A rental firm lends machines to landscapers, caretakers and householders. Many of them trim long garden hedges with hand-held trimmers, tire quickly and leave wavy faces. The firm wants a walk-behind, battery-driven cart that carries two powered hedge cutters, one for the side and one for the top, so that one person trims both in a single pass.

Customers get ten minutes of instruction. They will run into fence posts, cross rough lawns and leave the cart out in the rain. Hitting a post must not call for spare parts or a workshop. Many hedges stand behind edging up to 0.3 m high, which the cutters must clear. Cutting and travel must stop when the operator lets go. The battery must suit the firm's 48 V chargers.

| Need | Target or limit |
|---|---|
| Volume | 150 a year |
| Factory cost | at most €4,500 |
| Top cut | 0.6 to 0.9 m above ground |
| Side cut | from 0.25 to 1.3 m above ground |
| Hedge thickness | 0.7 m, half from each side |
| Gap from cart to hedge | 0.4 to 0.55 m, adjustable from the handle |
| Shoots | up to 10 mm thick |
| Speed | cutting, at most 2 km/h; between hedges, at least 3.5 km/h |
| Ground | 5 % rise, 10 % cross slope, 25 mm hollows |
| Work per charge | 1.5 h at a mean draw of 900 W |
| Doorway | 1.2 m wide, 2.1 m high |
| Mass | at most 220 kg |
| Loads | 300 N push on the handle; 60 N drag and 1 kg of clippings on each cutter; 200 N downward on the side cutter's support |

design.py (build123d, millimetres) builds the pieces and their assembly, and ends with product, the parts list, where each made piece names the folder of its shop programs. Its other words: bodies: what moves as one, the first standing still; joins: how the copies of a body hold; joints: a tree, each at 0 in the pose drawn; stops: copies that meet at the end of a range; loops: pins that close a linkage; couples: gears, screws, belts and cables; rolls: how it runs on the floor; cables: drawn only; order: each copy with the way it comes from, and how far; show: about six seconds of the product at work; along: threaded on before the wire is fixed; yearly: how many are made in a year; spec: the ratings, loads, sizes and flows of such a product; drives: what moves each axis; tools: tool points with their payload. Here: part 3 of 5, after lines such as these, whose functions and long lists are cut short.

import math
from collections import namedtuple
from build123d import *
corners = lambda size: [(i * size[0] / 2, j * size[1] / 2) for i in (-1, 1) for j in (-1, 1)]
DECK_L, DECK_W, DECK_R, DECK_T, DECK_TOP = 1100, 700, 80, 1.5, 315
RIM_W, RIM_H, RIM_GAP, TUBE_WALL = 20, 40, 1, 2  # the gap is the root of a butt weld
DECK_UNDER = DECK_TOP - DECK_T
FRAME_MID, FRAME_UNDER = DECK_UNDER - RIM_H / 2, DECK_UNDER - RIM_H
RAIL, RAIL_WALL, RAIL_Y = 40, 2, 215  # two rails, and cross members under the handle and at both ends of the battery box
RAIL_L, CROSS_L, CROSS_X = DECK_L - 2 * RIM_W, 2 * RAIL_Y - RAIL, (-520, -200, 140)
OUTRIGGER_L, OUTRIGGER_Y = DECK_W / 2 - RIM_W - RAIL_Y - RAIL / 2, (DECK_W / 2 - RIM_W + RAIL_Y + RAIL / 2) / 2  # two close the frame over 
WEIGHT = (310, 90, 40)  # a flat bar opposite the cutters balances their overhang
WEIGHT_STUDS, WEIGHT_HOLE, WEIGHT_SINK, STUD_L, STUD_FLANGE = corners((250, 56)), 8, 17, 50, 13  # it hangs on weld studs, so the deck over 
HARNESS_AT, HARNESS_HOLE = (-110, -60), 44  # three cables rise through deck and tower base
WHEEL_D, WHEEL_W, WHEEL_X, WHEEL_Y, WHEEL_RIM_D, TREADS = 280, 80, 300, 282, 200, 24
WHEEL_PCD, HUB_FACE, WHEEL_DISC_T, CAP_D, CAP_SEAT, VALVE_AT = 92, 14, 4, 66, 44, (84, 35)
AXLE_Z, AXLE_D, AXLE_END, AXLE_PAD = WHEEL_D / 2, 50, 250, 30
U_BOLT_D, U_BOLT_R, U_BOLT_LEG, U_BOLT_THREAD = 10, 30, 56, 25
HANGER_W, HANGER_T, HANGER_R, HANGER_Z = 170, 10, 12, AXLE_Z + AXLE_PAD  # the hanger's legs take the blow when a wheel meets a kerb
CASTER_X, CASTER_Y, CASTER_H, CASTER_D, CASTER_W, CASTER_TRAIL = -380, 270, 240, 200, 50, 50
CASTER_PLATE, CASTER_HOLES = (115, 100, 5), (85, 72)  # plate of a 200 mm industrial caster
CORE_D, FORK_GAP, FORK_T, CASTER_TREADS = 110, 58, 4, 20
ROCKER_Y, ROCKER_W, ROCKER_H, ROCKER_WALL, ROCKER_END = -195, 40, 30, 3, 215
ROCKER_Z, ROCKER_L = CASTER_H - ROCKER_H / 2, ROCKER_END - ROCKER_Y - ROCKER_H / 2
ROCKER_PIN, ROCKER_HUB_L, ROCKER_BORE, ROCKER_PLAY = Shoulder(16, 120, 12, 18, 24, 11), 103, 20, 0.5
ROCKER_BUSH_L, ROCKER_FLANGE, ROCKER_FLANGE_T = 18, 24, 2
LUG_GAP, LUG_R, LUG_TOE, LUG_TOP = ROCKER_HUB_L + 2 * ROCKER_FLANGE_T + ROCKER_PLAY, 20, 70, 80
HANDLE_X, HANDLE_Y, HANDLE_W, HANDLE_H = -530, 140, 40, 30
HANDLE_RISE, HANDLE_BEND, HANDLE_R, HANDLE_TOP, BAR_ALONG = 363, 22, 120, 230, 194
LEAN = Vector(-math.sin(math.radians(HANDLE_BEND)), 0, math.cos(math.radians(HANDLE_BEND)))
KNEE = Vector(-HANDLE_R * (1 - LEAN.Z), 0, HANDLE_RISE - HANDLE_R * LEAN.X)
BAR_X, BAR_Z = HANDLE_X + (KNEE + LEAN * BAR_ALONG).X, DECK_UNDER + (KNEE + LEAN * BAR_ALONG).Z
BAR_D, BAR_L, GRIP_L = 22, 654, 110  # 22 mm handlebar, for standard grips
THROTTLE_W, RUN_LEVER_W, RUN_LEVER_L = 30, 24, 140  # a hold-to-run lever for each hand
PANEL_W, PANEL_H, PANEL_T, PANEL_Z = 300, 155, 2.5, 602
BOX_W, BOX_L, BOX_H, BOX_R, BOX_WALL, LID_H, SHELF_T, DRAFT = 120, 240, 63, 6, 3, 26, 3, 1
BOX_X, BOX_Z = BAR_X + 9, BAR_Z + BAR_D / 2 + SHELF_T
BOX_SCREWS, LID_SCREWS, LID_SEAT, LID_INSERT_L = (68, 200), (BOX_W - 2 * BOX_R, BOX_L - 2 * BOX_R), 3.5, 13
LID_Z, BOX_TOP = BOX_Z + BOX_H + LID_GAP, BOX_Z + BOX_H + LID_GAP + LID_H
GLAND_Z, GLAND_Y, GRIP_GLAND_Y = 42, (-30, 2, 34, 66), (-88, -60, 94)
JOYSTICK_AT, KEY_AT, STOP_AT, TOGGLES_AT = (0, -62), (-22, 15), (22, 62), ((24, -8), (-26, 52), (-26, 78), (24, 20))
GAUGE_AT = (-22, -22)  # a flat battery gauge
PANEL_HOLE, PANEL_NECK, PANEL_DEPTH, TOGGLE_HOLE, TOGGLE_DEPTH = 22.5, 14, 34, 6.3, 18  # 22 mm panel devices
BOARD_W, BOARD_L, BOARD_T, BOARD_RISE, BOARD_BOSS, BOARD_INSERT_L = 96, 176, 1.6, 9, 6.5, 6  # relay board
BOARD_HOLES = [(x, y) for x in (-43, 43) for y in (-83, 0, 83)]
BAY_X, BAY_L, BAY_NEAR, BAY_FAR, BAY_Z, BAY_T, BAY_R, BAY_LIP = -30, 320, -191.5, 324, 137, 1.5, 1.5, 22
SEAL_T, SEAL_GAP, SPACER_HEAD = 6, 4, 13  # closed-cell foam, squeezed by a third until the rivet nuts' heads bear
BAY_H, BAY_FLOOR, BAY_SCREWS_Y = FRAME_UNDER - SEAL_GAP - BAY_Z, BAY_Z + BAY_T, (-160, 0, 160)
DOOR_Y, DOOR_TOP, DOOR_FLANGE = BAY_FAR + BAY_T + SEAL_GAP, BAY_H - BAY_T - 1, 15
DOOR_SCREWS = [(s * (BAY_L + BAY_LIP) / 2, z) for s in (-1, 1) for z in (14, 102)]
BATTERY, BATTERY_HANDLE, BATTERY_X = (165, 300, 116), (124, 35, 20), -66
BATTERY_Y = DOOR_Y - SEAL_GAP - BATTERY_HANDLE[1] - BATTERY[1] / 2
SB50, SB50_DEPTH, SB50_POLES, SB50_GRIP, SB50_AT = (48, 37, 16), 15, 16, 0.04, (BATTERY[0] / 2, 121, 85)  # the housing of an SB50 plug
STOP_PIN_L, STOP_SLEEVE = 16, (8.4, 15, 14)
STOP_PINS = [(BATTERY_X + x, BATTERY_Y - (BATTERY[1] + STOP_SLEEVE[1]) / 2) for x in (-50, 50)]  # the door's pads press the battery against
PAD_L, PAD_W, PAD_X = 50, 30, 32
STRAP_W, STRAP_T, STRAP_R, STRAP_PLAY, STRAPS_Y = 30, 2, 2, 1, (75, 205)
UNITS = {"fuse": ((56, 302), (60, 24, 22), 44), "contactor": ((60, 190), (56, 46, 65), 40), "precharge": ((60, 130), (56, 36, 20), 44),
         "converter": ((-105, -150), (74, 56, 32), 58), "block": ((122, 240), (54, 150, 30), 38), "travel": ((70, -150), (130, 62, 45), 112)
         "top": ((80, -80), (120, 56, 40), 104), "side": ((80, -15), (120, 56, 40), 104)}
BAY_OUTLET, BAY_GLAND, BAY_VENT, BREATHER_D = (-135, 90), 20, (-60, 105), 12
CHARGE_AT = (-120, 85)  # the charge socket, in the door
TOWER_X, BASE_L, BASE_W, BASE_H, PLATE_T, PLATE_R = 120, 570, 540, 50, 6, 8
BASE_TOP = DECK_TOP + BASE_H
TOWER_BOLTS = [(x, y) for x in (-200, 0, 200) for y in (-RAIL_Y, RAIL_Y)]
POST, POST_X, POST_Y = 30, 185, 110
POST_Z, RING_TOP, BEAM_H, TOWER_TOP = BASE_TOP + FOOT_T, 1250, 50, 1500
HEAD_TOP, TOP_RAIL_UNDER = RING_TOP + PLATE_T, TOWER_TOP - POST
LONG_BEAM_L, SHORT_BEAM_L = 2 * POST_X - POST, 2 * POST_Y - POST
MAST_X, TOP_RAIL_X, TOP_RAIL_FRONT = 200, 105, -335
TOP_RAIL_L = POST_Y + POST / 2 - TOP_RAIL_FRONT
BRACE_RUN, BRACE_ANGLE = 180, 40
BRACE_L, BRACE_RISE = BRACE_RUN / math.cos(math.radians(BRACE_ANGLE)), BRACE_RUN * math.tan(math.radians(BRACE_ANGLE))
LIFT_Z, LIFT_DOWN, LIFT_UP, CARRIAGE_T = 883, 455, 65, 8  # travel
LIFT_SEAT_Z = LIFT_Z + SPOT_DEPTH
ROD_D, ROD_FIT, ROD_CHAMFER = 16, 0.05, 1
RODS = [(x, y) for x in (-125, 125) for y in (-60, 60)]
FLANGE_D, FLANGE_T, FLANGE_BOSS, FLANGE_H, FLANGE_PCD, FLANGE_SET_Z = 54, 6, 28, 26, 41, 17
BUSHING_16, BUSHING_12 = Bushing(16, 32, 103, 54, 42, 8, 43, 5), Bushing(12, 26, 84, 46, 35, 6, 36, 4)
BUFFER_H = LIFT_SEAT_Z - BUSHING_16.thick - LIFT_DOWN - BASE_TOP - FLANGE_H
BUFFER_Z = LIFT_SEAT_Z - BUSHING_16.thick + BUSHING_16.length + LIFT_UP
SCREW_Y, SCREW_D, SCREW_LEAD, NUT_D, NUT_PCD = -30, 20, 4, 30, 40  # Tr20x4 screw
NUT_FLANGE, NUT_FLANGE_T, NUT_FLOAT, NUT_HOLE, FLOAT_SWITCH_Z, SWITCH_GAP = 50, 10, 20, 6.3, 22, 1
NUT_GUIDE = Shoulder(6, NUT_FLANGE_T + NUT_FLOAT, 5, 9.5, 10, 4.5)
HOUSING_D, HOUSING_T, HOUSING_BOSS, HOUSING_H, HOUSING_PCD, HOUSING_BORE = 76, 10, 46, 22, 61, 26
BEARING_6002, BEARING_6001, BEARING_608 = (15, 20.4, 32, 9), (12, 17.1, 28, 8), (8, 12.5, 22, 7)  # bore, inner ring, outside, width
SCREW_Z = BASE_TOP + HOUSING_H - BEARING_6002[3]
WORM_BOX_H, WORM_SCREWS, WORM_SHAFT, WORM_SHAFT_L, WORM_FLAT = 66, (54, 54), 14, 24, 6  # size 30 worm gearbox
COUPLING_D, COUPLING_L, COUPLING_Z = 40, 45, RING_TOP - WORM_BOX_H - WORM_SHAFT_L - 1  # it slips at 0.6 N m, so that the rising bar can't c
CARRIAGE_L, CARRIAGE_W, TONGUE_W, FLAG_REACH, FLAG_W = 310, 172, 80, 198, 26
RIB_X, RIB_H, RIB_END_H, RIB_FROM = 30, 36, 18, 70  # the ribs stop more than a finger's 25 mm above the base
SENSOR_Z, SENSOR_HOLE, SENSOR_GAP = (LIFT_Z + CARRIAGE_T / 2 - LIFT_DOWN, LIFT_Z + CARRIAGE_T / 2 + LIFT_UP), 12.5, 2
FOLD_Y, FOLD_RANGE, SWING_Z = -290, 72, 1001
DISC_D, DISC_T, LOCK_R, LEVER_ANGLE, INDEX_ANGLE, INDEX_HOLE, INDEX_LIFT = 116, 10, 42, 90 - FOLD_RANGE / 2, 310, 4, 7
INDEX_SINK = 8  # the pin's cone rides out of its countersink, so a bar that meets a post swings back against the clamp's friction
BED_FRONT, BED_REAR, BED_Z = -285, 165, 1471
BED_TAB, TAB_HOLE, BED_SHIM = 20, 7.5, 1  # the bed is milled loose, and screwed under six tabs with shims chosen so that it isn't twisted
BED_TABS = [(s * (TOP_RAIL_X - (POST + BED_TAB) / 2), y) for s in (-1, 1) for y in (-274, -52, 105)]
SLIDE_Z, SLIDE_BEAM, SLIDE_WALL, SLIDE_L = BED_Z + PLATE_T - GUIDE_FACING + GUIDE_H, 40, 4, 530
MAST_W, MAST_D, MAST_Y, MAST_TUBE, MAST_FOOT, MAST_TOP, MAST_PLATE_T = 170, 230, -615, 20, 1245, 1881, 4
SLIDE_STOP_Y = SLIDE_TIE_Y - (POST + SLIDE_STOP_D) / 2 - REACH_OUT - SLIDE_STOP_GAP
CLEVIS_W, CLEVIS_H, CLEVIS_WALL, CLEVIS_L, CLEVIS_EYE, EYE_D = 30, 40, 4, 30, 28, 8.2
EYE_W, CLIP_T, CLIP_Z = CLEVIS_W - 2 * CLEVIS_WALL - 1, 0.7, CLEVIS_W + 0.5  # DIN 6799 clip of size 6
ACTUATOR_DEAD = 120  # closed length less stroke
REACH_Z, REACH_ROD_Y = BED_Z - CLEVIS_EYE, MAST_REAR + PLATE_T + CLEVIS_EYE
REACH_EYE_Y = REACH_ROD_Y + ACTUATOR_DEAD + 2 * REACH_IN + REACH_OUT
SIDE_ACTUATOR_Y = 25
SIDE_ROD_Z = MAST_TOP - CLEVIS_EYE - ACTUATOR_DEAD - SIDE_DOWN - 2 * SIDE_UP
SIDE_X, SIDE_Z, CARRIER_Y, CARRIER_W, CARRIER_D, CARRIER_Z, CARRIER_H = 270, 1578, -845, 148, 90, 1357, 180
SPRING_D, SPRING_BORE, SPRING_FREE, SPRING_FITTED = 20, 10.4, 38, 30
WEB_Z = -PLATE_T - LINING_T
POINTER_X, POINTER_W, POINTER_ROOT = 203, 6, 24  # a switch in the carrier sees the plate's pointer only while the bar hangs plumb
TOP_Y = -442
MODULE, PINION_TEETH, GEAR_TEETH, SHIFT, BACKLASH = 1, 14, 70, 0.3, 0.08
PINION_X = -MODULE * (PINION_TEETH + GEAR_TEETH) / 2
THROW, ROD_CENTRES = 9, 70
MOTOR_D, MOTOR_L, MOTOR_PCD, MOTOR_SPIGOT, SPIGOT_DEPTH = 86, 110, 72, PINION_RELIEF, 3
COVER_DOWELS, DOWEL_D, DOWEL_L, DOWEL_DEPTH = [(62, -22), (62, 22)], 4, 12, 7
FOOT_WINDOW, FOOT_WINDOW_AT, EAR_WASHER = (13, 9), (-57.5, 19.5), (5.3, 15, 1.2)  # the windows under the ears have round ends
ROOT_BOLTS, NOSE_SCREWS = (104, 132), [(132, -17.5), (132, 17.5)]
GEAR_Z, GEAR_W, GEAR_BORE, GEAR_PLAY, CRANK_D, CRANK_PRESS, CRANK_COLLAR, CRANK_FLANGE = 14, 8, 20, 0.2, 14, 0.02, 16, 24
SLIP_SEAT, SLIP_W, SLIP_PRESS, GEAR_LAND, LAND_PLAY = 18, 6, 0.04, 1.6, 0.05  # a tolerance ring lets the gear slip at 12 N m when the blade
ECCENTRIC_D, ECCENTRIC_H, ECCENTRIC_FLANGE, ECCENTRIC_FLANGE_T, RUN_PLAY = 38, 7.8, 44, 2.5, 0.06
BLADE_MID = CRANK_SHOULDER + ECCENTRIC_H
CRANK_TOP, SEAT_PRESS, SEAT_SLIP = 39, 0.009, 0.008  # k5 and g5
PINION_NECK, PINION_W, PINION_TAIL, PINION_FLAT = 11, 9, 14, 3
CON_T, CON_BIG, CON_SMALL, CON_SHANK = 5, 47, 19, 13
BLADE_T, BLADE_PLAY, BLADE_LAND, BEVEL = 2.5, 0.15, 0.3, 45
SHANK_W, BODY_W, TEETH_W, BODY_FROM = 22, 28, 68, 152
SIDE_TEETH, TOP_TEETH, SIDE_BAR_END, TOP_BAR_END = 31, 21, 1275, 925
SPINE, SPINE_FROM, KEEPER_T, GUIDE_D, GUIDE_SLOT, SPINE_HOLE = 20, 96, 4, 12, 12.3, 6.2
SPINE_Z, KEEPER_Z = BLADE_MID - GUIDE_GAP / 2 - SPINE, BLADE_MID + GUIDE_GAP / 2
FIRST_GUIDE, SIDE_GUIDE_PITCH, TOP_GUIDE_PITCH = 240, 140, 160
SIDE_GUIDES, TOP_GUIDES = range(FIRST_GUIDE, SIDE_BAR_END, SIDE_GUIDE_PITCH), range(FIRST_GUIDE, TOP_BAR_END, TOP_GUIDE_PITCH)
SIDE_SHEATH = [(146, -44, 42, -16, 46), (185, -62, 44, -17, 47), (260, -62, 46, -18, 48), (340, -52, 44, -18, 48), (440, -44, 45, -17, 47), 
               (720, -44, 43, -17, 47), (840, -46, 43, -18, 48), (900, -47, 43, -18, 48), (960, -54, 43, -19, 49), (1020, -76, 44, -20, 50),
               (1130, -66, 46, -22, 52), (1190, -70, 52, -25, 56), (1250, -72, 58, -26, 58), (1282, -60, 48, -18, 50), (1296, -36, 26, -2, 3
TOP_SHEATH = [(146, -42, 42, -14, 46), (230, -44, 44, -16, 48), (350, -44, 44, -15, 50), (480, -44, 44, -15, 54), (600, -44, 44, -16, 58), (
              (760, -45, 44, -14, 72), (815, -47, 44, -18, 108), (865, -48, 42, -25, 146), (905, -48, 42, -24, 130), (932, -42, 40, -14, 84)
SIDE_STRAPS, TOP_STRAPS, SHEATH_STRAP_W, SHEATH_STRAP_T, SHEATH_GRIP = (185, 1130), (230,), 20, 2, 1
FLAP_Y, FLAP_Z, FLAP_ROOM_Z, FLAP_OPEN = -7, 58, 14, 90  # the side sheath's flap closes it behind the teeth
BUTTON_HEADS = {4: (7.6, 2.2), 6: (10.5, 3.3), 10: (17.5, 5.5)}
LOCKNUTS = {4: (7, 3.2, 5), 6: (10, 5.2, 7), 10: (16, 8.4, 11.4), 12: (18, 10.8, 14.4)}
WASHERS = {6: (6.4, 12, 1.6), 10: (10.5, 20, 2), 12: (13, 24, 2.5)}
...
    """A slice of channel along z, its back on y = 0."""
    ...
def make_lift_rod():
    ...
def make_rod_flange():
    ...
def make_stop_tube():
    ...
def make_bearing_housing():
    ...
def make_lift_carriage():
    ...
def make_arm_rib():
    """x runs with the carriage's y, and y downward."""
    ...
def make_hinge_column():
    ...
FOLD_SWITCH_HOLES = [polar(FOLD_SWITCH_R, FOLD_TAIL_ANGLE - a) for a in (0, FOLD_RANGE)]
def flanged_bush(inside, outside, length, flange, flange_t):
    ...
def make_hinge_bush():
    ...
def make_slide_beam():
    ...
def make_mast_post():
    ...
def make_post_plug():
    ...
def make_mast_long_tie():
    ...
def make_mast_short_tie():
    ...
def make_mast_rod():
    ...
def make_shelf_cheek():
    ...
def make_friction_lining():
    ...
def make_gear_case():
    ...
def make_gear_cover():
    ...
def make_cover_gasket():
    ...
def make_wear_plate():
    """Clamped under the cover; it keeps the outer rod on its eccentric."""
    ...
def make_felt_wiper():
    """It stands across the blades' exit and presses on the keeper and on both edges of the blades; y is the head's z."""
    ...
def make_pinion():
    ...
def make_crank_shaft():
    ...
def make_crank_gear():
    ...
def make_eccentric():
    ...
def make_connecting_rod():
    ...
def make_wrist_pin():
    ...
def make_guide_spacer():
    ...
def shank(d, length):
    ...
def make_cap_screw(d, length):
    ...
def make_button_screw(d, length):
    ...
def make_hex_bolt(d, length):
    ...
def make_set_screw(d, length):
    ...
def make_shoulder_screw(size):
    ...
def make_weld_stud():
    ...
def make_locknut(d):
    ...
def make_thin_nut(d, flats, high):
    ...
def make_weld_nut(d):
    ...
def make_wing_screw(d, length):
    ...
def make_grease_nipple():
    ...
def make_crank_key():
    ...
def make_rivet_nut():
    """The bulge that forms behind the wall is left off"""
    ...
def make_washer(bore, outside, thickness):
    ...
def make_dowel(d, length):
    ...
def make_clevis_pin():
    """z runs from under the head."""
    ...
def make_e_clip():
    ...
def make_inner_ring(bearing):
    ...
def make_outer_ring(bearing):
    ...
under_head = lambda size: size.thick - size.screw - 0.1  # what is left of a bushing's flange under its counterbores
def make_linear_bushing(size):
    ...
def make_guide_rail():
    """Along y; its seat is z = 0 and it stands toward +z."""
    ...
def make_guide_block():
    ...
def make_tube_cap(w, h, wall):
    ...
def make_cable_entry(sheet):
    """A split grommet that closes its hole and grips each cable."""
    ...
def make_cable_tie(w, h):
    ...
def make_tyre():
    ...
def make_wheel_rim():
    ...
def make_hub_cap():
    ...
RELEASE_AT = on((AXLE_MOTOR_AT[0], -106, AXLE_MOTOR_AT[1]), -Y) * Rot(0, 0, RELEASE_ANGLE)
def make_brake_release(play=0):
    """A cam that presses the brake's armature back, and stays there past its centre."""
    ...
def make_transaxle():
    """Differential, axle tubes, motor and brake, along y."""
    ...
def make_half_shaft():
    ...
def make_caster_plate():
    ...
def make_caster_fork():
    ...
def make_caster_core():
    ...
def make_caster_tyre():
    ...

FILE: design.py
def make_lead_screw():
    """A journal for the bearing below, and one with a flat for the coupling above. Its thread is drawn plain"""
    seat, shoulder, end = BEARING_6002[3], COUPLING_Z - COUPLING_L - 3 - SCREW_Z, COUPLING_Z - 1 - SCREW_Z
    foot, neck, r = (BEARING_6002[0] + SEAT_PRESS) / 2, WORM_SHAFT / 2, SCREW_D / 2
    with BuildPart() as part:
        revolve(half_section([(0, 0), (foot - 0.5, 0), (foot, 0.5), (foot, seat), (r, seat), (r, shoulder), (neck, shoulder), (neck, end - 1), (neck - 1, end), (0, end)]), Axis.Z)
        block(WORM_FLAT, r, -r, r, shoulder, end, mode=CUT)
    return part.part


def make_lead_nut():
    bore, rim = SCREW_D / 2 + 0.05, NUT_FLANGE / 2
    with BuildPart() as part:
        revolve(half_section([(bore, -NUT_FLANGE_T), (rim, -NUT_FLANGE_T), (rim, 0), (NUT_D / 2, 0), (NUT_D / 2, 30), (bore, 30)]), Axis.Z)
        holes(NUT_SCREWS, NUT_HOLE, -NUT_FLANGE_T, NUT_FLANGE_T)
    return part.part


WORM_SOCKET = (-125, -SCREW_Y, -WORM_BOX_H - 10)


def make_lift_motor():
    """Hangs from its face z = 0, the output on the z axis."""
    with BuildPart() as part:
        block(-36, 36, -36, 62, -WORM_BOX_H, 0, 8)
        boss((-36, -SCREW_Y, -WORM_BOX_H / 2), -X, 60, 126)
        boss(WORM_SOCKET, Z, 20, 20)
        holes([(0, 0)], 25.06, -WORM_BOX_H, WORM_BOX_H - 6)
        holes([(0, 0)], 47, -WORM_BOX_H / 2 - 7.1, 14.2)
        holes(corners(WORM_SCREWS), 6, -12, 12)
    return part.part


def flatted_shaft():
    with BuildSketch() as sketch:
        Circle(WORM_SHAFT / 2)
        with Locations((WORM_FLAT, 0)):
            Rectangle(WORM_SHAFT, WORM_SHAFT, align=(Align.MIN, Align.CENTER), mode=CUT)
    return sketch.sketch


def make_lift_motor_output():
    with BuildPart() as part:
        boss((0, 0, -WORM_BOX_H), Z, 25, WORM_BOX_H - 6.1)
        boss((0, 0, -WORM_BOX_H / 2 - 7), Z, 46, 14)
        extrude(Plane.XY.offset(-WORM_BOX_H) * flatted_shaft(), WORM_SHAFT_L, dir=-Z)
    return part.part


def make_coupling():
    """About its middle. Its slip plates, slits and clamp screws are left off"""
    with BuildPart() as part:
        boss((0, 0, -COUPLING_L / 2), Z, COUPLING_D, COUPLING_L)
        extrude(flatted_shaft(), COUPLING_L / 2, both=True, mode=CUT)
    return part.part


actuator_socket = lambda side: (-39, 26 * side, 38)


def make_actuator(stroke, socket_side):
    """Along z from its rear eye, whose pin lies along x."""
    nose = ACTUATOR_DEAD + stroke - 24
    with BuildPart() as part:
        boss((-EYE_W / 2, 0, 0), X, 22, EYE_W)
        block(-EYE_W / 2, EYE_W / 2, -11, 11, 0, 18)
        block(-58, 20, -20, 20, 18, 58, 19)
        boss((0, 0, 58), Z, 38, nose - 58)
        boss((-39, 0, 58), Z, 37, 82)
        boss(actuator_socket(socket_side), -socket_side * Y, 14, 10)
        holes([(0, 0)], 26.1, nose - 20 - stroke - 10, stroke + 10)
        holes([(0, 0)], 20.06, nose - 20, 20)
        boss((-20, 0, 0), X, EYE_D, 40, CUT)
    return part.part


def make_actuator_rod(stroke):
    """From its eye back along -z to the nut that stops it at both ends."""
    back = -stroke - 54
    with BuildPart() as part:
        revolve(half_section([(0, back), (13, back), (13, back + 10), (10, back + 10), (10, 0), (0, 0)]), Axis.Z)
        boss((-EYE_W / 2, 0, 0), X, 22, EYE_W)
        boss((-20, 0, 0), X, EYE_D, 40, CUT)
    return part.part


MOTOR_SOCKET = (0, MOTOR_D / 2 + 12, 22 - MOTOR_L)


def make_cutter_motor():
    """Its flange face is z = 0."""
    r, spigot = MOTOR_D / 2, PLATE_T + SPIGOT_DEPTH
    with BuildPart() as part:
        revolve(half_section([(0, -MOTOR_L), (r - 6, -MOTOR_L), (r, 6 - MOTOR_L), (r, 14 - MOTOR_L), (r - 2, 14 - MOTOR_L), (r - 2, -14), (r, -14), (r, 0),
                              (MOTOR_SPIGOT / 2 - 0.02, 0), (MOTOR_SPIGOT / 2 - 0.02, spigot - 0.5), (MOTOR_SPIGOT / 2 - 0.5, spigot), (0, spigot)]), Axis.Z)
        boss(MOTOR_SOCKET, -Y, 18, 16)
        holes([(0, 0)], 45, -86, 66)
        holes([(0, 0)], 13.04, -100, 110)
        holes([polar(MOTOR_PCD / 2, a) for a in range(30, 360, 60)], 5, -13, 13)
    return part.part


def make_cutter_rotor():
    """Its hollow shaft takes the pinion's flat."""
    with BuildPart() as part:
        revolve(half_section([(0, -99.9), (6.5, -99.9), (6.5, -85), (22, -85), (22, -21), (6.5, -21), (6.5, PLATE_T - 0.5), (0, PLATE_T - 0.5)]), Axis.Z)
        with BuildSketch(Plane.XY.offset(PLATE_T - PINION_TAIL - 1)):
            Circle(BEARING_608[0] / 2 + 0.03)
            with Locations((PINION_FLAT + 0.03, 0)):
                Rectangle(10, 20, align=(Align.MIN, Align.CENTER), mode=CUT)
        extrude(amount=PINION_TAIL + 1, mode=CUT)
    return part.part


def sheath_section(x, y0, y1, z0, z1):
    full = [[math.copysign(abs(v) ** 0.6, v) for v in polar(1, 9 + 18 * k)] for k in range(20)]
    points = [((y0 + y1 + u * (y1 - y0)) / 2, (z0 + z1 + v * (z1 - z0)) / 2) for u, v in full]
    points = [(x, y * min(1, 1.35 - z / 140), z) for y, z in points]
    return Face(Wire([Edge.make_spline(points, periodic=True, parameters=list(range(21)))]))


def sheath(rows, straps, end):
    """Padding all round the bar. Under each strap it is drawn tight on the spine."""
    top, t = KEEPER_Z + KEEPER_T + BUTTON_HEADS[6][1], SHEATH_STRAP_T
    with BuildPart() as part:
        loft([sheath_section(*row) for row in rows])
        for x, y0, y1, z0, z1 in (row for row in rows if row[0] in straps):
            extrude(sheath_section(x, y0 - t, y1 + t, z0 - t, z1 + t), SHEATH_STRAP_W / 2, both=True)
        block(0, end + 2, -SPINE / 2, SPINE / 2, SPINE_Z, top, mode=CUT)
        for x in straps:
            block(x - 2 * SHEATH_STRAP_W, x + 2 * SHEATH_STRAP_W, -SPINE, SPINE, SPINE_Z - 1, KEEPER_Z + KEEPER_T)
            block(0, end + 2, SHEATH_GRIP - SPINE / 2, SPINE / 2 - SHEATH_GRIP, SPINE_Z, top, mode=CUT)
        block(0, end + 2, -TEETH_W / 2 - 1.5, TEETH_W / 2 + 1.5, BLADE_MID - 4, BLADE_MID + 4, mode=CUT)
        block(0, SIDE_Z - CARRIER_Z + 3, -100, 100, -50, 0.5, mode=CUT)
    return part.part


NUT_CHANNEL = (-7, 7, KEEPER_Z + KEEPER_T - 40.5, BLADE_MID)


def make_top_sheath():
    """It is pushed on over the bar's end."""
    with BuildPart() as part:
        add(sheath(TOP_SHEATH, TOP_STRAPS, TOP_BAR_END))
        block(0, TOP_BAR_END - 20, *NUT_CHANNEL, mode=CUT)
    return part.part

def side_wrap(mode):
    """It hangs on the first guide nut. With its straps undone, the flap behind the bar folds outward, and it comes off sideways."""
    with BuildPart() as part:
        add(sheath(SIDE_SHEATH, SIDE_STRAPS, SIDE_BAR_END))
        block(FIRST_GUIDE - 5.7, SIDE_BAR_END - 20, *NUT_CHANNEL, mode=CUT)
        block(BODY_FROM, SIDE_BAR_END + 2, -TEETH_W / 2 - 2, -SPINE / 2, FLAP_ROOM_Z, BLADE_MID, mode=CUT)
        block(SIDE_STRAPS[0] - 6, SIDE_STRAPS[0] + 6, -135, -20, 42, 42 + SHEATH_STRAP_T)  # the upper strap's tail
        with Locations((SIDE_STRAPS[1], 8, 54)):  # the lower one's knot
            Sphere(12)
        block(0, 2 * SIDE_BAR_END, -200, FLAP_Y, -100, 100, mode=mode)
    return part.part


def make_side_sheath():
    return side_wrap(CUT)


def make_sheath_flap():
    return side_wrap(Mode.INTERSECT)


# ---------------------------------------------------------------- Bought: controls and electrics
def make_clamp_lever():
    with BuildPart() as part:
        revolve(half_section(shank(10, PLATE_T + DISC_T) + [(11, 0), (11, 4), (9, 6), (9, 44), (7, 47), (0, 47)]), Axis.Z)
        boss((0, 0, 38), (1, 0, 0.2), 11, 78)
    return part.part


INDEX_SEAT = PLATE_T + WELD_NUTS[12][1]


def make_index_body():
    with BuildPart() as part:
        boss((0, 0, 0.5 - INDEX_SEAT), Z, 12, INDEX_SEAT - 0.5)
        hexagon(14, 0, 16)
        holes([(0, 0)], 6.05, -INDEX_SEAT, INDEX_SEAT + 16)
        holes([(0, 0)], 9.1, 2, INDEX_LIFT + 3)
    return part.part


def make_index_pin():
    cone = -INDEX_SEAT - INDEX_SINK / 2 + 3.05
    return turned([(0, cone - 1.8), (1.2, cone - 1.8), (3, cone), (3, 2), (4.5, 2), (4.5, 5), (3, 5), (3, 17), (6, 17), (7, 25), (11, 28), (11, 33), (8, 36), (0, 36)])


def make_limit_switch():
    return turned([(0, 0), (6, 0), (6, 50), (5, 50), (5, 58), (0, 58)])


def make_battery():
    (wide, long, high), (span, out, bar) = BATTERY, BATTERY_HANDLE
    x, y, z = SB50_AT
    with BuildPart() as part:
        block(-span / 2, span / 2, 0, long / 2 + out, (high - bar) / 2, (high + bar) / 2, 5)
        block(12 - span / 2, span / 2 - 12, 0, long / 2 + out - 10, 0, high, 5, CUT)
        block(-wide / 2, wide / 2, -long / 2, long / 2, 0, high, 8)
        block(x - SB50_DEPTH, x, y - SB50[1] / 2, y + SB50[1] / 2, z - SB50[2] / 2, z + SB50[2] / 2, mode=CUT)
    return part.part


def make_battery_plug():
    long, wide, thick = SB50
    with BuildPart() as part:
        block(-SB50_DEPTH, long - SB50_DEPTH, -wide / 2, wide / 2, -(thick + SB50_GRIP) / 2, (thick + SB50_GRIP) / 2)
        for s in (-1, 1):
            boss((-SB50_DEPTH, s * SB50_POLES / 2, 0), X, 8, long, CUT)
    return part.part


def make_unit(kind, fins=0):
    """An electrical unit with two tapped holes in its floor and, where asked for, grooves for cooling fins on top."""
    _, (long, wide, high), pitch = UNITS[kind]
    with BuildPart() as part:
        block(-long / 2, long / 2, -wide / 2, wide / 2, 0, high, 3)
        for k in range(fins):
            y = (k + 1) * wide / (fins + 1) - wide / 2
            block(-long / 4, long / 4, y - 2, y + 2, high - 6, high, mode=CUT)
        holes([(-pitch / 2, 0), (pitch / 2, 0)], 4, 0, 9)
    return part.part


def panel_device():
    """Threaded neck and contact barrel of a 22 mm device whose panel face is z = 0."""
    boss((0, 0, 0), -Z, 22, PANEL_NECK)
    boss((0, 0, 0), -Z, 20, PANEL_DEPTH)


def make_joystick():
    with BuildPart() as part:
        panel_device()
        revolve(half_section([(0, 0), (16, 0), (16, 3), (8, 5), (6, 26), (3, 27), (3, 54), (6, 57), (6, 64), (3, 67), (0, 67)]), Axis.Z)
    return part.part


def make_key_switch():
    with BuildPart() as part:
        panel_device()
        boss((0, 0, 0), Z, 29, 6)
        block(-9, 9, -2.5, 2.5, 6, 12, 2)
    return part.part


def make_stop_button():
    with BuildPart() as part:
        panel_device()
        revolve(half_section([(0, 0), (14.5, 0), (14.5, 5), (10, 5), (10, 11), (20, 12), (20, 17), (14, 21), (0, 22)]), Axis.Z)
    return part.part


def make_battery_gauge():
    with BuildPart() as part:
        panel_device()
        revolve(half_section([(0, 0), (14.5, 0), (14.5, 2), (13.5, 3), (11, 3), (11, 2.5), (0, 2.5)]), Axis.Z)
    return part.part


def make_charge_socket():
    """With its cap screwed on."""
    with BuildPart() as part:
        panel_device()
        revolve(half_section([(0, 0), (15, 0), (15, 3), (11, 3), (11, 5), (13.5, 5), (13.5, 16), (12, 17.5), (0, 17.5)]), Axis.Z)
    return part.part


def make_breather():
    with BuildPart() as part:
        revolve(half_section([(0, -8), (BREATHER_D / 2, -8), (BREATHER_D / 2, 3), (8, 3), (8, 6), (6.5, 7.5), (0, 7.5)]), Axis.Z)
        hexagon(17, 0, 3)
        holes([(0, 0)], 7, -8, 12)
    return part.part


def make_toggle_switch():
    with BuildPart() as part:
        block(-6.5, 6.5, -4, 4, -13, -BOX_WALL)
        block(-5, 5, -0.4, 0.4, -TOGGLE_DEPTH, -13)
        revolve(half_section([(0, -BOX_WALL), (3, -BOX_WALL), (3, 5), (1.35, 5), (1.6, 13.5), (0, 14.7)]), Axis.Z)
    return part.part


def make_gland(d, flats, high, bore):
    with BuildPart() as part:
        revolve(half_section([(0, -8), (d / 2, -8), (d / 2, 5.5), (0.56 * flats, 5.5), (0.56 * flats, high - 5), (d / 2, high), (0, high)]), Axis.Z)
        hexagon(flats, 0, 3.5)
        holes([(0, 0)], bore, -8, high + 8)
    return part.part


def make_grip():
    return turned([(0, -3), (13, -3), (15, 0), (15, 8), (14, 10), (15.5, GRIP_L / 2), (14, GRIP_L - 6), (19, GRIP_L - 4), (19, GRIP_L), (0.485 * BAR_D, GRIP_L), (0.485 * BAR_D, 0), (0, 0)])


def make_bar_control(wide, lever):
    """Clamps on the handlebar; its lever lies behind the grip."""
    with BuildPart() as part:
        boss((0, 0, 0), Z, 44, wide)
        block(-40, -15, -6, 6, 6, 22, 3)
        if lever:
            block(-46, -37, -5, 5, 22 - lever, 22, 3)
        holes([(0, 0)], BAR_D, 0, wide)
    return part.part


# ---------------------------------------------------------------- Places
SIDES = (-1, 1)
TOP_HEAD = on((TOWER_X, TOP_Y, SWING_Z), -Z, -Y)
SIDE_HEAD = on((SIDE_X, CARRIER_Y + WEB_Z, SIDE_Z), -Y, -Z)
HEADS, MOTOR_TURN = (TOP_HEAD, SIDE_HEAD), (0, 180)
BAR_BOLTS = [(head, x) for head, guides in zip(HEADS, (TOP_GUIDES, SIDE_GUIDES)) for x in (*ROOT_BOLTS, *guides)]
CON_ANGLE, WRIST_X = math.degrees(math.asin(THROW / ROD_CENTRES)), math.sqrt(ROD_CENTRES ** 2 - THROW ** 2)
FLIP = Rot(180, 0, 0)
# The inner blade, its rod and its eccentric, and the outer ones turned over about the plane between the blades
LAYERS = (Pos(0, 0, BLADE_MID), Pos(0, 0, BLADE_MID) * FLIP)
BLADE_AT = Pos(WRIST_X - ROD_CENTRES, 0, -BLADE_PLAY / 2) * FLIP
CON_Z = -(ECCENTRIC_H + ECCENTRIC_FLANGE_T + CON_T) / 2
PINION_AT = Pos(PINION_X, 0) * Rot(0, 0, 180 / PINION_TEETH)
WHEELS = [on((WHEEL_X, s * WHEEL_Y, AXLE_Z), s * Y) for s in SIDES]
CASTERS = [Pos(CASTER_X, s * CASTER_Y, CASTER_H) for s in SIDES]
ROCKER, COUNTERWEIGHT = on((CASTER_X, ROCKER_Y, ROCKER_Z), X), Pos(BAY_X, OUTRIGGER_Y, DECK_UNDER - WEIGHT[2] / 2)
PIN_SEAT = -LUG_GAP / 2 - PLATE_T
CASTER_AXLES = [on((CASTER_X - CASTER_TRAIL, s * CASTER_Y, CASTER_D / 2), s * Y) for s in SIDES]
BAR_ENDS = [on((BAR_X, s * BAR_L / 2, BAR_Z), -s * Y, X) for s in SIDES]
TOWER, MAST, BAY, CONSOLE = Pos(TOWER_X, 0), Pos(MAST_X, MAST_Y), Pos(BAY_X, 0, BAY_FLOOR), Pos(BOX_X, 0, BOX_Z)
FOLD = Pos(TOWER_X, FOLD_Y)
INDEX_AT = FOLD * Pos(*polar(LOCK_R, INDEX_ANGLE), SWING_Z + INDEX_SEAT)
LEVER_AT = FOLD * Pos(*polar(LOCK_R, LEVER_ANGLE), SWING_Z + PLATE_T)
FOLD_SWITCHES = [FOLD * Pos(x, y, SWING_Z - SWITCH_GAP) * FLIP for x, y in FOLD_SWITCH_HOLES]
FLOAT_SWITCH = on((TOWER_X - NUT_FLANGE / 2 - SWITCH_GAP, SCREW_Y, LIFT_Z - FLOAT_SWITCH_Z), -X)
PLUMB_SWITCH = SIDE_HEAD * Pos(POINTER_X, 0, -PLATE_T - SENSOR_GAP) * FLIP
FLANGES = [TOWER * Pos(x, y, z) * Rot(0, 0, 0 if y > 0 else 180) for z in (BASE_TOP, HEAD_TOP) for x, y in RODS]
REAR_RODS = [(x, y) for x, y in RODS if y > 0]
BAY_SCREWS = [Pos(BAY_X + x, y, FRAME_UNDER) for x, y in BAY_HOLES]
DOOR_FRAME, DOOR = (on((BAY_X, y, BAY_Z), Y, -X) for y in (BAY_FAR, DOOR_Y))
BATTERY_AT, BAY_GLAND_AT = BAY * Pos(BATTERY_X, BATTERY_Y), on((BAY_X + BAY_L / 2, BAY_OUTLET[0], BAY_Z + BAY_OUTLET[1]), X)
BREATHER_AT, CHARGE_SOCKET = on((BAY_X + BAY_L / 2, BAY_VENT[0], BAY_Z + BAY_VENT[1]), X), DOOR * Pos(*CHARGE_AT, BAY_T)
RUN_LEVERS = [end * Pos(0, 0, GRIP_L + THROTTLE_W + 2) for end in BAR_ENDS]
REACH_ACTUATOR, REACH_ROD = on((MAST_X, REACH_EYE_Y, REACH_Z), -Y, -X), on((MAST_X, REACH_ROD_Y, REACH_Z), -Y, X)
SIDE_ACTUATOR, SIDE_ROD = (on((MAST_X, MAST_Y + SIDE_ACTUATOR_Y, z), -Z, -X) for z in (MAST_TOP - CLEVIS_EYE, SIDE_ROD_Z))
EYES = [place.position for place in (REACH_ACTUATOR, REACH_ROD, SIDE_ACTUATOR, SIDE_ROD)]
CLEVIS_WAYS = (-Z, Y, -Z, Z)
CLEVISES = [on(eye - way * CLEVIS_EYE, X.cross(way), X) for eye, way in zip(EYES, CLEVIS_WAYS)]
EYE_PINS = [on(eye + X * CLEVIS_W / 2, -X, X.cross(way)) for eye, way in zip(EYES, CLEVIS_WAYS)]
SENSORS = [on((TOWER_X - POST_X, CARRIAGE_W / 2 + SENSOR_GAP, z), Y) for z in SENSOR_Z]
GLANDS = [CONSOLE * on_wall(y) for y in GLAND_Y]
GRIP_GLANDS = [CONSOLE * on_wall(y) for y in GRIP_GLAND_Y]
unit_at = lambda kind: BAY * Pos(*UNITS[kind][0])
UNIT_SCREWS = [unit_at(kind) * Pos(s * UNITS[kind][2] / 2, 0, -BAY_T) * FLIP for kind in UNITS for s in SIDES]
TIE_ROOM, HANDLE_TIES, POST_TIES, MAST_TIES = 12, (PANEL_Z - PANEL_H / 2 - 8, DECK_TOP + 125), (690, 1120), (MAST_FOOT + 85, MAST_FOOT + 255)
KNEE_TIE_ANGLE = 7
KNEE_TIE = Pos(HANDLE_X - HANDLE_R, -HANDLE_Y - TIE_ROOM, DECK_UNDER + HANDLE_RISE) * Rot(0, -KNEE_TIE_ANGLE, 0) * Pos(HANDLE_R, 0)
RAIL_TIE = on((MAST_X - TOP_RAIL_X - TIE_ROOM / 2, TOP_RAIL_FRONT + 3.5, TOWER_TOP - POST / 2 + TIE_ROOM / 2), -Y, X)
LOOM_Y, LOOM_TIES = -HANDLE_Y - HANDLE_H / 2 - TIE_ROOM / 2, ((-410, 335, 0), (-200, 388, 30))  # x, z and slope

if __name__ == "__main__":
    rail, box_bearer, caster_mount, hanger, u_bolt = make_deck_rail(), make_box_bearer(), make_caster_mount(), make_axle_hanger(), make_u_bolt()
    sleeve, stringer, outrigger, pad, stop_pin = make_rail_sleeve(), make_handle_stringer(), make_box_outrigger(), make_battery_pad(), make_washer(6, CLINCH_HOLE, STOP_PIN_L)
    stop_sleeve, handle_post, spacer, foot, tall_post, upper_post = make_washer(*STOP_SLEEVE), make_handle_post(), make_base_spacer(), make_post_foot(), make_tall_post(), make_upper_post()
    long_beam, short_beam, top_rail, brace, clevis = make_long_beam(), make_short_beam(), make_top_rail(), make_brace(), make_clevis()
    lift_rod, flange, stop_tube, rib, bush = make_lift_rod(), make_rod_flange(), make_stop_tube(), make_arm_rib(), make_hinge_bush()
    slide_beam, mast_post, post_plug, long_tie, short_tie = make_slide_beam(), make_mast_post(), make_post_plug(), make_mast_long_tie(), make_mast_short_tie()
    mast_rod, cheek, case, cover, gasket, felt = make_mast_rod(), make_shelf_cheek(), make_gear_case(), make_gear_cover(), make_cover_gasket(), make_felt_wiper()
    pinion, crank_shaft, gear, eccentric, con_rod, guide_spacer = make_pinion(), make_crank_shaft(), make_crank_gear(), make_eccentric(), make_connecting_rod(), make_guide_spacer()
    tyre, wheel_rim, hub_cap, half_shaft = make_tyre(), make_wheel_rim(), make_hub_cap(), make_half_shaft()
    caster_plate, caster_fork, caster_core, caster_tyre = make_caster_plate(), make_caster_fork(), make_caster_core(), make_caster_tyre()
    motor, rotor, driver, guide_rail, guide_block = make_cutter_motor(), make_cutter_rotor(), make_unit("top", 4), make_guide_rail(), make_guide_block()
    lift_bushing, mast_bushing, buffer, sensor = make_linear_bushing(BUSHING_16), make_linear_bushing(BUSHING_12), make_washer(ROD_D - 0.4, 28, BUFFER_H), make_limit_switch()
    crank_inner, crank_outer, pinion_inner, pinion_outer = (make(size) for size in (BEARING_6001, BEARING_608) for make in (make_inner_ring, make_outer_ring))
    cap_30, cap_40, handle_cap = make_tube_cap(POST, POST, TUBE_WALL), make_tube_cap(SLIDE_BEAM, SLIDE_BEAM, SLIDE_WALL), make_tube_cap(HANDLE_W, HANDLE_H, TUBE_WALL)
    grip, toggle, gland_16, gland_12 = make_grip(), make_toggle_switch(), make_gland(16, 19, 25, 10.2), make_gland(12, 15, 22, 5.2)
    gland_nut_16, gland_nut_12, sensor_nut = make_thin_nut(16, 22, 4), make_thin_nut(12, 17, 4), make_thin_nut(12, 17, 4)
    handle_tie, post_tie = make_cable_tie(HANDLE_W, HANDLE_H + 2 * TIE_ROOM), make_cable_tie(POST + TIE_ROOM, POST + TIE_ROOM)
    mast_tie, panel_nut, toggle_nut = make_cable_tie(MAST_TUBE + TIE_ROOM, MAST_TUBE + TIE_ROOM), make_thin_nut(22, 26, 4), make_thin_nut(6, 8, 1.6)
    m3x20, m4x16, m5x16, m5x20, m5x30, m6x12, m6x16 = (make_cap_screw(*size) for size in ((3, 20), (4, 16), (5, 16), (5, 20), (5, 30), (6, 12), (6, 16)))
    m3x6, m4x8, m4x10, m5x10, m8x16 = (make_cap_screw(*size) for size in ((3, 6), (4, 8), (4, 10), (5, 10), (8, 16)))
    button_4, button_6, bar_screw, root_screw = (make_button_screw(*size) for size in ((4, 8), (6, 16), (6, 40), (6, 45)))
    weld_stud, weld_nut_8, door_screw, rivet_nut, seal_washer = make_weld_stud(), make_weld_nut(8), make_wing_screw(6, 16), make_rivet_nut(), make_washer(4.3, 9, SEAL_WASHER_T)
    m8x20, m10x16, m10x70, m12x85 = (make_hex_bolt(*size) for size in ((8, 20), (10, 16), (10, 70), (12, 85)))
    nut_4, nut_6, nut_10, nut_12, set_screw, clevis_pin, e_clip = *(make_locknut(d) for d in LOCKNUTS), make_set_screw(6, 8), make_clevis_pin(), make_e_clip()
    washer_6, washer_10, washer_12, ear_washer, bed_shim = (make_washer(*size) for size in (*WASHERS.values(), EAR_WASHER, (6.1, 12, BED_SHIM)))
    strap, run_lever, bed_tab, nut_guide = make_battery_strap(), make_bar_control(RUN_LEVER_W, RUN_LEVER_L), make_bed_tab(), make_shoulder_screw(NUT_GUIDE)
    rocker_lug, rocker_bush = make_rocker_lug(), flanged_bush(ROCKER_PIN.d, ROCKER_BORE, ROCKER_BUSH_L, ROCKER_FLANGE, ROCKER_FLANGE_T)
    lining, break_screw, break_spring = make_friction_lining(), make_button_screw(10, 70), make_washer(SPRING_BORE, SPRING_D, SPRING_FITTED)
    cover_dowel, crank_key, wrist_pin, wear_plate, nipple = make_dowel(DOWEL_D, DOWEL_L), make_crank_key(), make_wrist_pin(), make_wear_plate(), make_grease_nipple()
    tolerance_ring = make_washer(SLIP_SEAT - SLIP_PRESS, GEAR_BORE + SLIP_PRESS, SLIP_W)  # its corrugations are left off

    assembly = Compound(children=[
        Pos(0, 0, DECK_UNDER) * make_deck_sheet(),  # Deck sheet-1
        Pos(0, 0, FRAME_MID) * make_deck_rim(),  # Deck rim-1
        *[on((-RAIL_L / 2, s * RAIL_Y, FRAME_MID), X, Y) * rail for s in SIDES],  # Deck rail
        *[TOWER * Pos(x, y, FRAME_UNDER) * sleeve for x, y in TOWER_BOLTS],  # Rail sleeve
        on((CROSS_X[0], CROSS_L / 2, FRAME_MID), -Y, X) * make_cross_member(),  # Cross member-1
        *[on((x, CROSS_L / 2, FRAME_MID), -Y, X) * box_bearer for x in CROSS_X[1:]],  # Box bearer
        *[on((x, OUTRIGGER_Y + OUTRIGGER_L / 2, FRAME_MID), -Y, X) * outrigger for x in CROSS_X[1:]],  # Box outrigger
        COUNTERWEIGHT * make_counterweight(),  # Counterweight-1
        *[COUNTERWEIGHT * Pos(x, y, WEIGHT[2] / 2) * weld_stud for x, y in WEIGHT_STUDS],  # Weight stud
        *[COUNTERWEIGHT * Pos(x, y, -WEIGHT[2] / 2) * FLIP * washer_6 for x, y in WEIGHT_STUDS],  # Weight washer
        *[COUNTERWEIGHT * Pos(x, y, -WEIGHT[2] / 2 - WASHERS[6][2]) * FLIP * nut_6 for x, y in WEIGHT_STUDS],  # Weight nut
        *[place * rivet_nut for place in BAY_SCREWS],  # Rivet nut
        *[on((CROSS_X[0] + RIM_W / 2, s * HANDLE_Y, FRAME_MID), X, Y) * stringer for s in SIDES],  # Handle stringer
        *[ROCKER * Pos(0, 0, z) * rocker_lug for z in (PIN_SEAT, LUG_GAP / 2)],  # Rocker lug
        *[Pos(WHEEL_X, s * RAIL_Y, HANGER_Z) * hanger for s in SIDES],  # Axle hanger
        *[Pos(HANDLE_X, s * HANDLE_Y, DECK_UNDER) * handle_post for s in SIDES],  # Handle post
        BAR_ENDS[0] * make_handlebar(),  # Handlebar-1
        on((HANDLE_X + HANDLE_W / 2, 0, PANEL_Z), X, Y) * make_handle_panel(),  # Handle panel-1
        CONSOLE * Pos(0, 0, -SHELF_T) * make_box_shelf(),  # Box shelf-1
        *[on(Vector(HANDLE_X, s * HANDLE_Y, DECK_UNDER) + KNEE + LEAN * HANDLE_TOP, LEAN, Y.cross(LEAN)) * handle_cap for s in SIDES],  # Handle cap
        Pos(*HARNESS_AT, DECK_UNDER) * make_cable_entry(DECK_T),  # Deck grommet-1

        Pos(WHEEL_X, 0, AXLE_Z) * make_transaxle(),  # Transaxle-1
        Pos(WHEEL_X, 0, AXLE_Z) * RELEASE_AT * make_brake_release(),  # Brake release-1
        *[Pos(WHEEL_X, s * RAIL_Y, AXLE_Z) * u_bolt for s in SIDES],  # U bolt
        *[Pos(WHEEL_X + x, y, HANGER_Z + HANGER_T) * nut_10 for x, y in corners((2 * U_BOLT_R, 2 * RAIL_Y))],  # Axle nut
        *[place * half_shaft for place in WHEELS],  # Half shaft
        *[place * wheel_rim for place in WHEELS],  # Wheel rim
        *[place * tyre for place in WHEELS],  # Tyre
        *[place * Pos(*polar(WHEEL_PCD / 2, a), HUB_FACE + WHEEL_DISC_T) * m10x16 for place in WHEELS for a in (45, 135, 225, 315)],  # Wheel bolt
        *[place * Pos(0, 0, HUB_FACE + WHEEL_DISC_T) * hub_cap for place in WHEELS],  # Hub cap
        ROCKER * make_rocker_hub(),  # Rocker hub-1
        on((CASTER_X, ROCKER_END, ROCKER_Z), -Y) * make_rocker_beam(),  # Rocker beam-1
        on((CASTER_X, ROCKER_END, ROCKER_Z), Y) * make_tube_cap(ROCKER_W, ROCKER_H, ROCKER_WALL),  # Rocker cap-1
        *[ROCKER * turn * Pos(0, 0, -ROCKER_HUB_L / 2) * rocker_bush for turn in (Rot(0, 0, 0), FLIP)],  # Rocker bush
        ROCKER * Pos(0, 0, PIN_SEAT) * FLIP * make_shoulder_screw(ROCKER_PIN),  # Rocker pin-1
        ROCKER * Pos(0, 0, PIN_SEAT + ROCKER_PIN.length) * washer_12,  # Rocker washer-1
        ROCKER * Pos(0, 0, PIN_SEAT + ROCKER_PIN.length + WASHERS[12][2]) * nut_12,  # Rocker nut-1
        *[place * Rot(0, 0, 90 - 90 * s) * caster_mount for place, s in zip(CASTERS, SIDES)],  # Caster mount
        *[place * caster_plate for place in CASTERS],  # Caster plate
        *[place * caster_fork for place in CASTERS],  # Caster fork
        *[place * caster_core for place in CASTER_AXLES],  # Caster core
        *[place * caster_tyre for place in CASTER_AXLES],  # Caster tyre
        *[place * Pos(0, 0, FORK_GAP / 2 + FORK_T) * m12x85 for place in CASTER_AXLES],  # Caster axle
        *[place * FLIP * Pos(0, 0, FORK_GAP / 2 + FORK_T) * nut_12 for place in CASTER_AXLES],  # Caster axle nut
        *[place * Pos(x, y, -CASTER_PLATE[2]) * FLIP * washer_10 for place in CASTERS for x, y in corners(CASTER_HOLES)],  # Caster washer
        *[place * Pos(x, y, -CASTER_PLATE[2] - WASHERS[10][2]) * Rot(180, 0, 30) * m10x16 for place in CASTERS for x, y in corners(CASTER_HOLES)],  # Caster bolt

        Pos(BAY_X, 0, BAY_Z) * make_battery_box(),  # Battery box-1
        on((BAY_X, BAY_NEAR, BAY_Z), -Y) * make_box_end(),  # Box end-1
        DOOR_FRAME * make_door_frame(),  # Door frame-1
        Pos(BAY_X, 0, BAY_Z + BAY_H) * make_box_gasket(),  # Box gasket-1
        *[place * Pos(0, 0, -SEAL_GAP - BAY_T) * FLIP * m6x16 for place in BAY_SCREWS],  # Battery box screw
        *[DOOR_FRAME * Pos(x, z, BAY_T) * FLIP * rivet_nut for x, z in DOOR_SCREWS],  # Rivet nut
        DOOR_FRAME * Pos(0, 0, BAY_T - (SEAL_T - SEAL_GAP) / 2) * make_door_gasket(),  # Door gasket-1
        DOOR * make_battery_door(),  # Battery door-1
        *[DOOR * Pos(x, z, BAY_T) * Rot(0, 0, 90) * door_screw for x, z in DOOR_SCREWS],  # Door screw
        *[DOOR * Pos(s * PAD_X - BATTERY_X, BAY_T + BATTERY[2] / 2, -SEAL_T) * pad for s in SIDES],  # Battery pad
        *[BAY * Pos(x, y, -BAY_T) * stop_pin for x, y in STOP_PINS],  # Battery stop
        *[BAY * Pos(x, y) * stop_sleeve for x, y in STOP_PINS],  # Stop sleeve
        BATTERY_AT * make_battery(),  # Battery-1
        BATTERY_AT * Pos(SB50_AT) * make_battery_plug(),  # Battery plug-1
        *[BAY * Pos(BATTERY_X, y, STRAP_H) * FLIP * strap for y in STRAPS_Y],  # Battery strap

        unit_at("fuse") * make_unit("fuse"),  # Main fuse-1
        unit_at("contactor") * make_unit("contactor"),  # Contactor-1
        unit_at("precharge") * make_unit("precharge"),  # Precharge module-1
        unit_at("converter") * make_unit("converter", 4),  # Converter-1
        unit_at("block") * make_unit("block"),  # Fuse block-1
        unit_at("travel") * make_unit("travel", 5),  # Travel controller-1
        *[unit_at(kind) * driver for kind in ("top", "side")],  # Cutter driver
        *[place * seal_washer for place in UNIT_SCREWS],  # Floor washer
        *[place * Pos(0, 0, SEAL_WASHER_T) * button_4 for place in UNIT_SCREWS],  # Unit screw
        BAY_GLAND_AT * make_gland(BAY_GLAND, 24, 28, 12.2),  # Axle gland-1
        BAY_GLAND_AT * Pos(0, 0, -BAY_T) * FLIP * make_thin_nut(BAY_GLAND, 26, 5),  # Axle gland nut-1
        BREATHER_AT * make_breather(),  # Breather-1
        BREATHER_AT * Pos(0, 0, -BAY_T) * FLIP * gland_nut_12,  # Breather nut-1
        CHARGE_SOCKET * make_charge_socket(),  # Charge socket-1
        CHARGE_SOCKET * Pos(0, 0, -BAY_T) * FLIP * panel_nut,  # Socket nut-1

        CONSOLE * make_control_box(),  # Control box-1
        *[CONSOLE * Pos(x, y, BOX_WALL) * seal_washer for x, y in corners(BOX_SCREWS)],  # Sealing washer
        *[CONSOLE * Pos(x, y, BOX_WALL + SEAL_WASHER_T) * m4x16 for x, y in corners(BOX_SCREWS)],  # Box screw
        *[CONSOLE * Pos(x, y, -SHELF_T) * FLIP * nut_4 for x, y in corners(BOX_SCREWS)],  # Box nut
        CONSOLE * Pos(0, 0, BOARD_RISE) * make_relay_board(),  # Relay board-1
        *[CONSOLE * Pos(x, y, BOARD_RISE + BOARD_T) * m3x6 for x, y in BOARD_HOLES],  # Board screw
        *[place * gland_16 for place in GLANDS],  # Harness gland
        *[place * Pos(0, 0, -BOX_WALL) * FLIP * gland_nut_16 for place in GLANDS],  # Harness gland nut
        *[place * gland_12 for place in GRIP_GLANDS],  # Grip gland
        *[place * Pos(0, 0, -BOX_WALL) * FLIP * gland_nut_12 for place in GRIP_GLANDS],  # Grip gland nut
        CONSOLE * Pos(0, 0, BOX_H) * make_lid_gasket(),  # Lid gasket-1
        Pos(BOX_X, 0, LID_Z) * make_control_lid(),  # Control lid-1
        *[Pos(BOX_X + x, y, LID_Z + LID_SEAT) * m4x16 for x, y in corners(LID_SCREWS)],  # Lid screw
        Pos(BOX_X, 0, BOX_TOP) * Pos(*JOYSTICK_AT) * make_joystick(),  # Joystick-1
        Pos(BOX_X, 0, BOX_TOP) * Pos(*KEY_AT) * make_key_switch(),  # Key switch-1
        Pos(BOX_X, 0, BOX_TOP) * Pos(*STOP_AT) * make_stop_button(),  # Emergency stop button-1
        Pos(BOX_X, 0, BOX_TOP) * Pos(*GAUGE_AT) * make_battery_gauge(),  # Battery gauge-1
        *[Pos(BOX_X + x, y, BOX_TOP - BOX_WALL) * FLIP * panel_nut for x, y in (JOYSTICK_AT, KEY_AT, STOP_AT, GAUGE_AT)],  # Panel nut
        *[Pos(BOX_X + x, y, BOX_TOP) * toggle for x, y in TOGGLES_AT],  # Toggle switch
        *[Pos(BOX_X + x, y, BOX_TOP) * toggle_nut for x, y in TOGGLES_AT],  # Toggle nut
        *[place * grip for place in BAR_ENDS],  # Grip
        BAR_ENDS[0] * Pos(0, 0, GRIP_L + 1) * Rot(0, 0, -70) * make_bar_control(THROTTLE_W, 0),  # Throttle-1
        *[place * run_lever for place in RUN_LEVERS],  # Hold to run lever
        *[Pos(HANDLE_X, -HANDLE_Y - TIE_ROOM, z) * handle_tie for z in HANDLE_TIES],  # Handle tie
        KNEE_TIE * handle_tie,  # Handle tie-3

        TOWER * Pos(0, 0, BASE_TOP) * make_tower_base(),  # Tower base-1
        *[TOWER * Pos(x, y, DECK_TOP) * spacer for x, y in TOWER_BOLTS],  # Base spacer
        *[TOWER * Pos(x, y, BASE_TOP) * washer_10 for x, y in TOWER_BOLTS],  # Tower washer
        *[TOWER * Pos(x, y, BASE_TOP + 2) * m10x70 for x, y in TOWER_BOLTS],  # Tower bolt
        *[TOWER * Pos(x, y, BASE_TOP - PLATE_T) * FLIP * weld_nut_8 for x, y in FOOT_BOLTS],  # Foot nut
        Pos(*HARNESS_AT, BASE_TOP - PLATE_T) * make_cable_entry(PLATE_T),  # Base grommet-1
        *[TOWER * Pos(x, y, BASE_TOP) * foot for x, y in POSTS],  # Post foot
        *[TOWER * Pos(x, y, POST_Z) * m8x20 for x, y in FOOT_BOLTS],  # Foot bolt
        TOWER * Pos(*POSTS[0], POST_Z) * make_short_post(),  # Short post-1
        TOWER * Pos(*POSTS[1], POST_Z) * make_sensor_post(),  # Sensor post-1
        *[TOWER * Pos(x, y, POST_Z) * tall_post for x, y in POSTS[2:]],  # Tall post
        *[on((TOWER_X - LONG_BEAM_L / 2, s * POST_Y, RING_TOP - BEAM_H / 2), X, Y) * long_beam for s in SIDES],  # Long beam
        *[on((TOWER_X + s * POST_X, SHORT_BEAM_L / 2, RING_TOP - BEAM_H / 2), -Y, X) * short_beam for s in SIDES],  # Short beam
        TOWER * Pos(0, 0, RING_TOP) * make_head_plate(),  # Head plate-1
        *[Pos(MAST_X - TOP_RAIL_X, s * POST_Y, RING_TOP) * upper_post for s in SIDES],  # Upper post
        *[on((MAST_X + s * TOP_RAIL_X, TOP_RAIL_FRONT, TOWER_TOP - POST / 2), Y) * top_rail for s in SIDES],  # Top rail
        *[on((MAST_X + s * TOP_RAIL_X, -POST_Y - POST / 2, TOP_RAIL_UNDER - BRACE_RISE), (0, -BRACE_RUN, BRACE_RISE), (0, BRACE_RISE, BRACE_RUN)) * brace for s in SIDES],  # Brace
        Pos(MAST_X, 0, BED_Z) * make_slide_bed(),  # Slide bed-1
        *[Pos(MAST_X + x, y, BED_Z + PLATE_T) * bed_shim for x, y in BED_TABS],  # Bed shim
        *[Pos(MAST_X + x, y, BED_Z + PLATE_T + BED_SHIM) * bed_tab for x, y in BED_TABS],  # Bed tab
        *[Pos(MAST_X + x, y, BED_Z + 2 * PLATE_T + BED_SHIM) * m6x16 for x, y in BED_TABS],  # Bed screw
        Pos(MAST_X, SLIDE_STOP_Y, BED_Z + PLATE_T) * make_slide_stop(),  # Slide stop-1
        Pos(MAST_X, SLIDE_STOP_Y, BED_Z) * FLIP * m8x20,  # Stop bolt-1
        *[place * clevis for place in CLEVISES],  # Clevis
        *[TOWER * Pos(x, y, RING_TOP) * cap_30 for x, y in POSTS[:2]],  # Tube cap
        *[on((MAST_X + s * TOP_RAIL_X, y, TOWER_TOP - POST / 2), way) * cap_30 for s in SIDES for y, way in ((TOP_RAIL_FRONT, -Y), (TOP_RAIL_FRONT + TOP_RAIL_L, Y))],  # Tube cap
        *[TOWER * Pos(-POST_X - TIE_ROOM / 2, -POST_Y - TIE_ROOM / 2, z) * post_tie for z in POST_TIES],  # Post tie
        RAIL_TIE * post_tie,  # Post tie-3

        *[place * flange for place in FLANGES],  # Rod flange
        *[TOWER * Pos(x, y, z + FLANGE_T) * m6x12 for z in (BASE_TOP, HEAD_TOP) for x, y in FLANGE_SCREWS],  # Flange screw
        *[place * on((0, ROD_D / 2 + 8, FLANGE_SET_Z), Y) * set_screw for place in FLANGES],  # Set screw
        *[TOWER * Pos(x, y, BASE_TOP) * lift_rod for x, y in RODS],  # Lift rod
        *[TOWER * Pos(x, y, BUFFER_Z + BUFFER_H) * stop_tube for x, y in REAR_RODS],  # Stop tube
        *[TOWER * Pos(x, y, z) * buffer for z in (BASE_TOP + FLANGE_H, BUFFER_Z) for x, y in REAR_RODS],  # Buffer
        TOWER * Pos(0, SCREW_Y, BASE_TOP) * make_bearing_housing(),  # Bearing housing-1
        *[TOWER * Pos(x, y, BASE_TOP + HOUSING_T) * m6x16 for x, y in at_screw(HOUSING_SCREWS)],  # Housing screw
        TOWER * Pos(0, SCREW_Y, SCREW_Z) * make_outer_ring(BEARING_6002),  # Screw bearing outer-1
        TOWER * Pos(0, SCREW_Y, SCREW_Z) * make_inner_ring(BEARING_6002),  # Screw bearing inner-1
        TOWER * Pos(0, SCREW_Y, SCREW_Z) * make_lead_screw(),  # Lead screw-1
        TOWER * Pos(0, SCREW_Y, LIFT_Z) * make_lead_nut(),  # Lead nut-1
        *[TOWER * Pos(x, y, LIFT_Z - NUT_GUIDE.length) * FLIP * nut_guide for x, y in at_screw(NUT_SCREWS)],  # Lead nut screw
        TOWER * Pos(0, SCREW_Y, COUPLING_Z) * make_coupling(),  # Coupling-1
        TOWER * Pos(0, SCREW_Y, RING_TOP) * make_lift_motor(),  # Lift motor-1
        TOWER * Pos(0, SCREW_Y, RING_TOP) * make_lift_motor_output(),  # Lift motor output-1
        *[TOWER * Pos(x, y, HEAD_TOP) * m6x16 for x, y in at_screw(corners(WORM_SCREWS))],  # Lift motor screw
        *[place * sensor for place in SENSORS],  # Limit switch
        *[on((TOWER_X - POST_X, POST_Y + s * POST / 2, z), s * Y) * sensor_nut for z in SENSOR_Z for s in SIDES],  # Limit switch nut
        TOWER * Pos(0, 0, LIFT_Z) * make_lift_carriage(),  # Lift carriage-1
        *[on((TOWER_X + s * (RIB_X + PLATE_T / 2) + PLATE_T / 2, 0, LIFT_Z), -X, Y) * rib for s in SIDES],  # Arm rib
        *[TOWER * Pos(x, y, LIFT_SEAT_Z) * lift_bushing for x, y in RODS],  # Lift bushing
        *[TOWER * Pos(x, y, LIFT_SEAT_Z - under_head(BUSHING_16)) * FLIP * m5x10 for x, y in LIFT_BUSHING_SCREWS],  # Lift bushing screw
        FOLD * Pos(0, 0, LIFT_Z) * make_hinge_column(),  # Hinge column-1
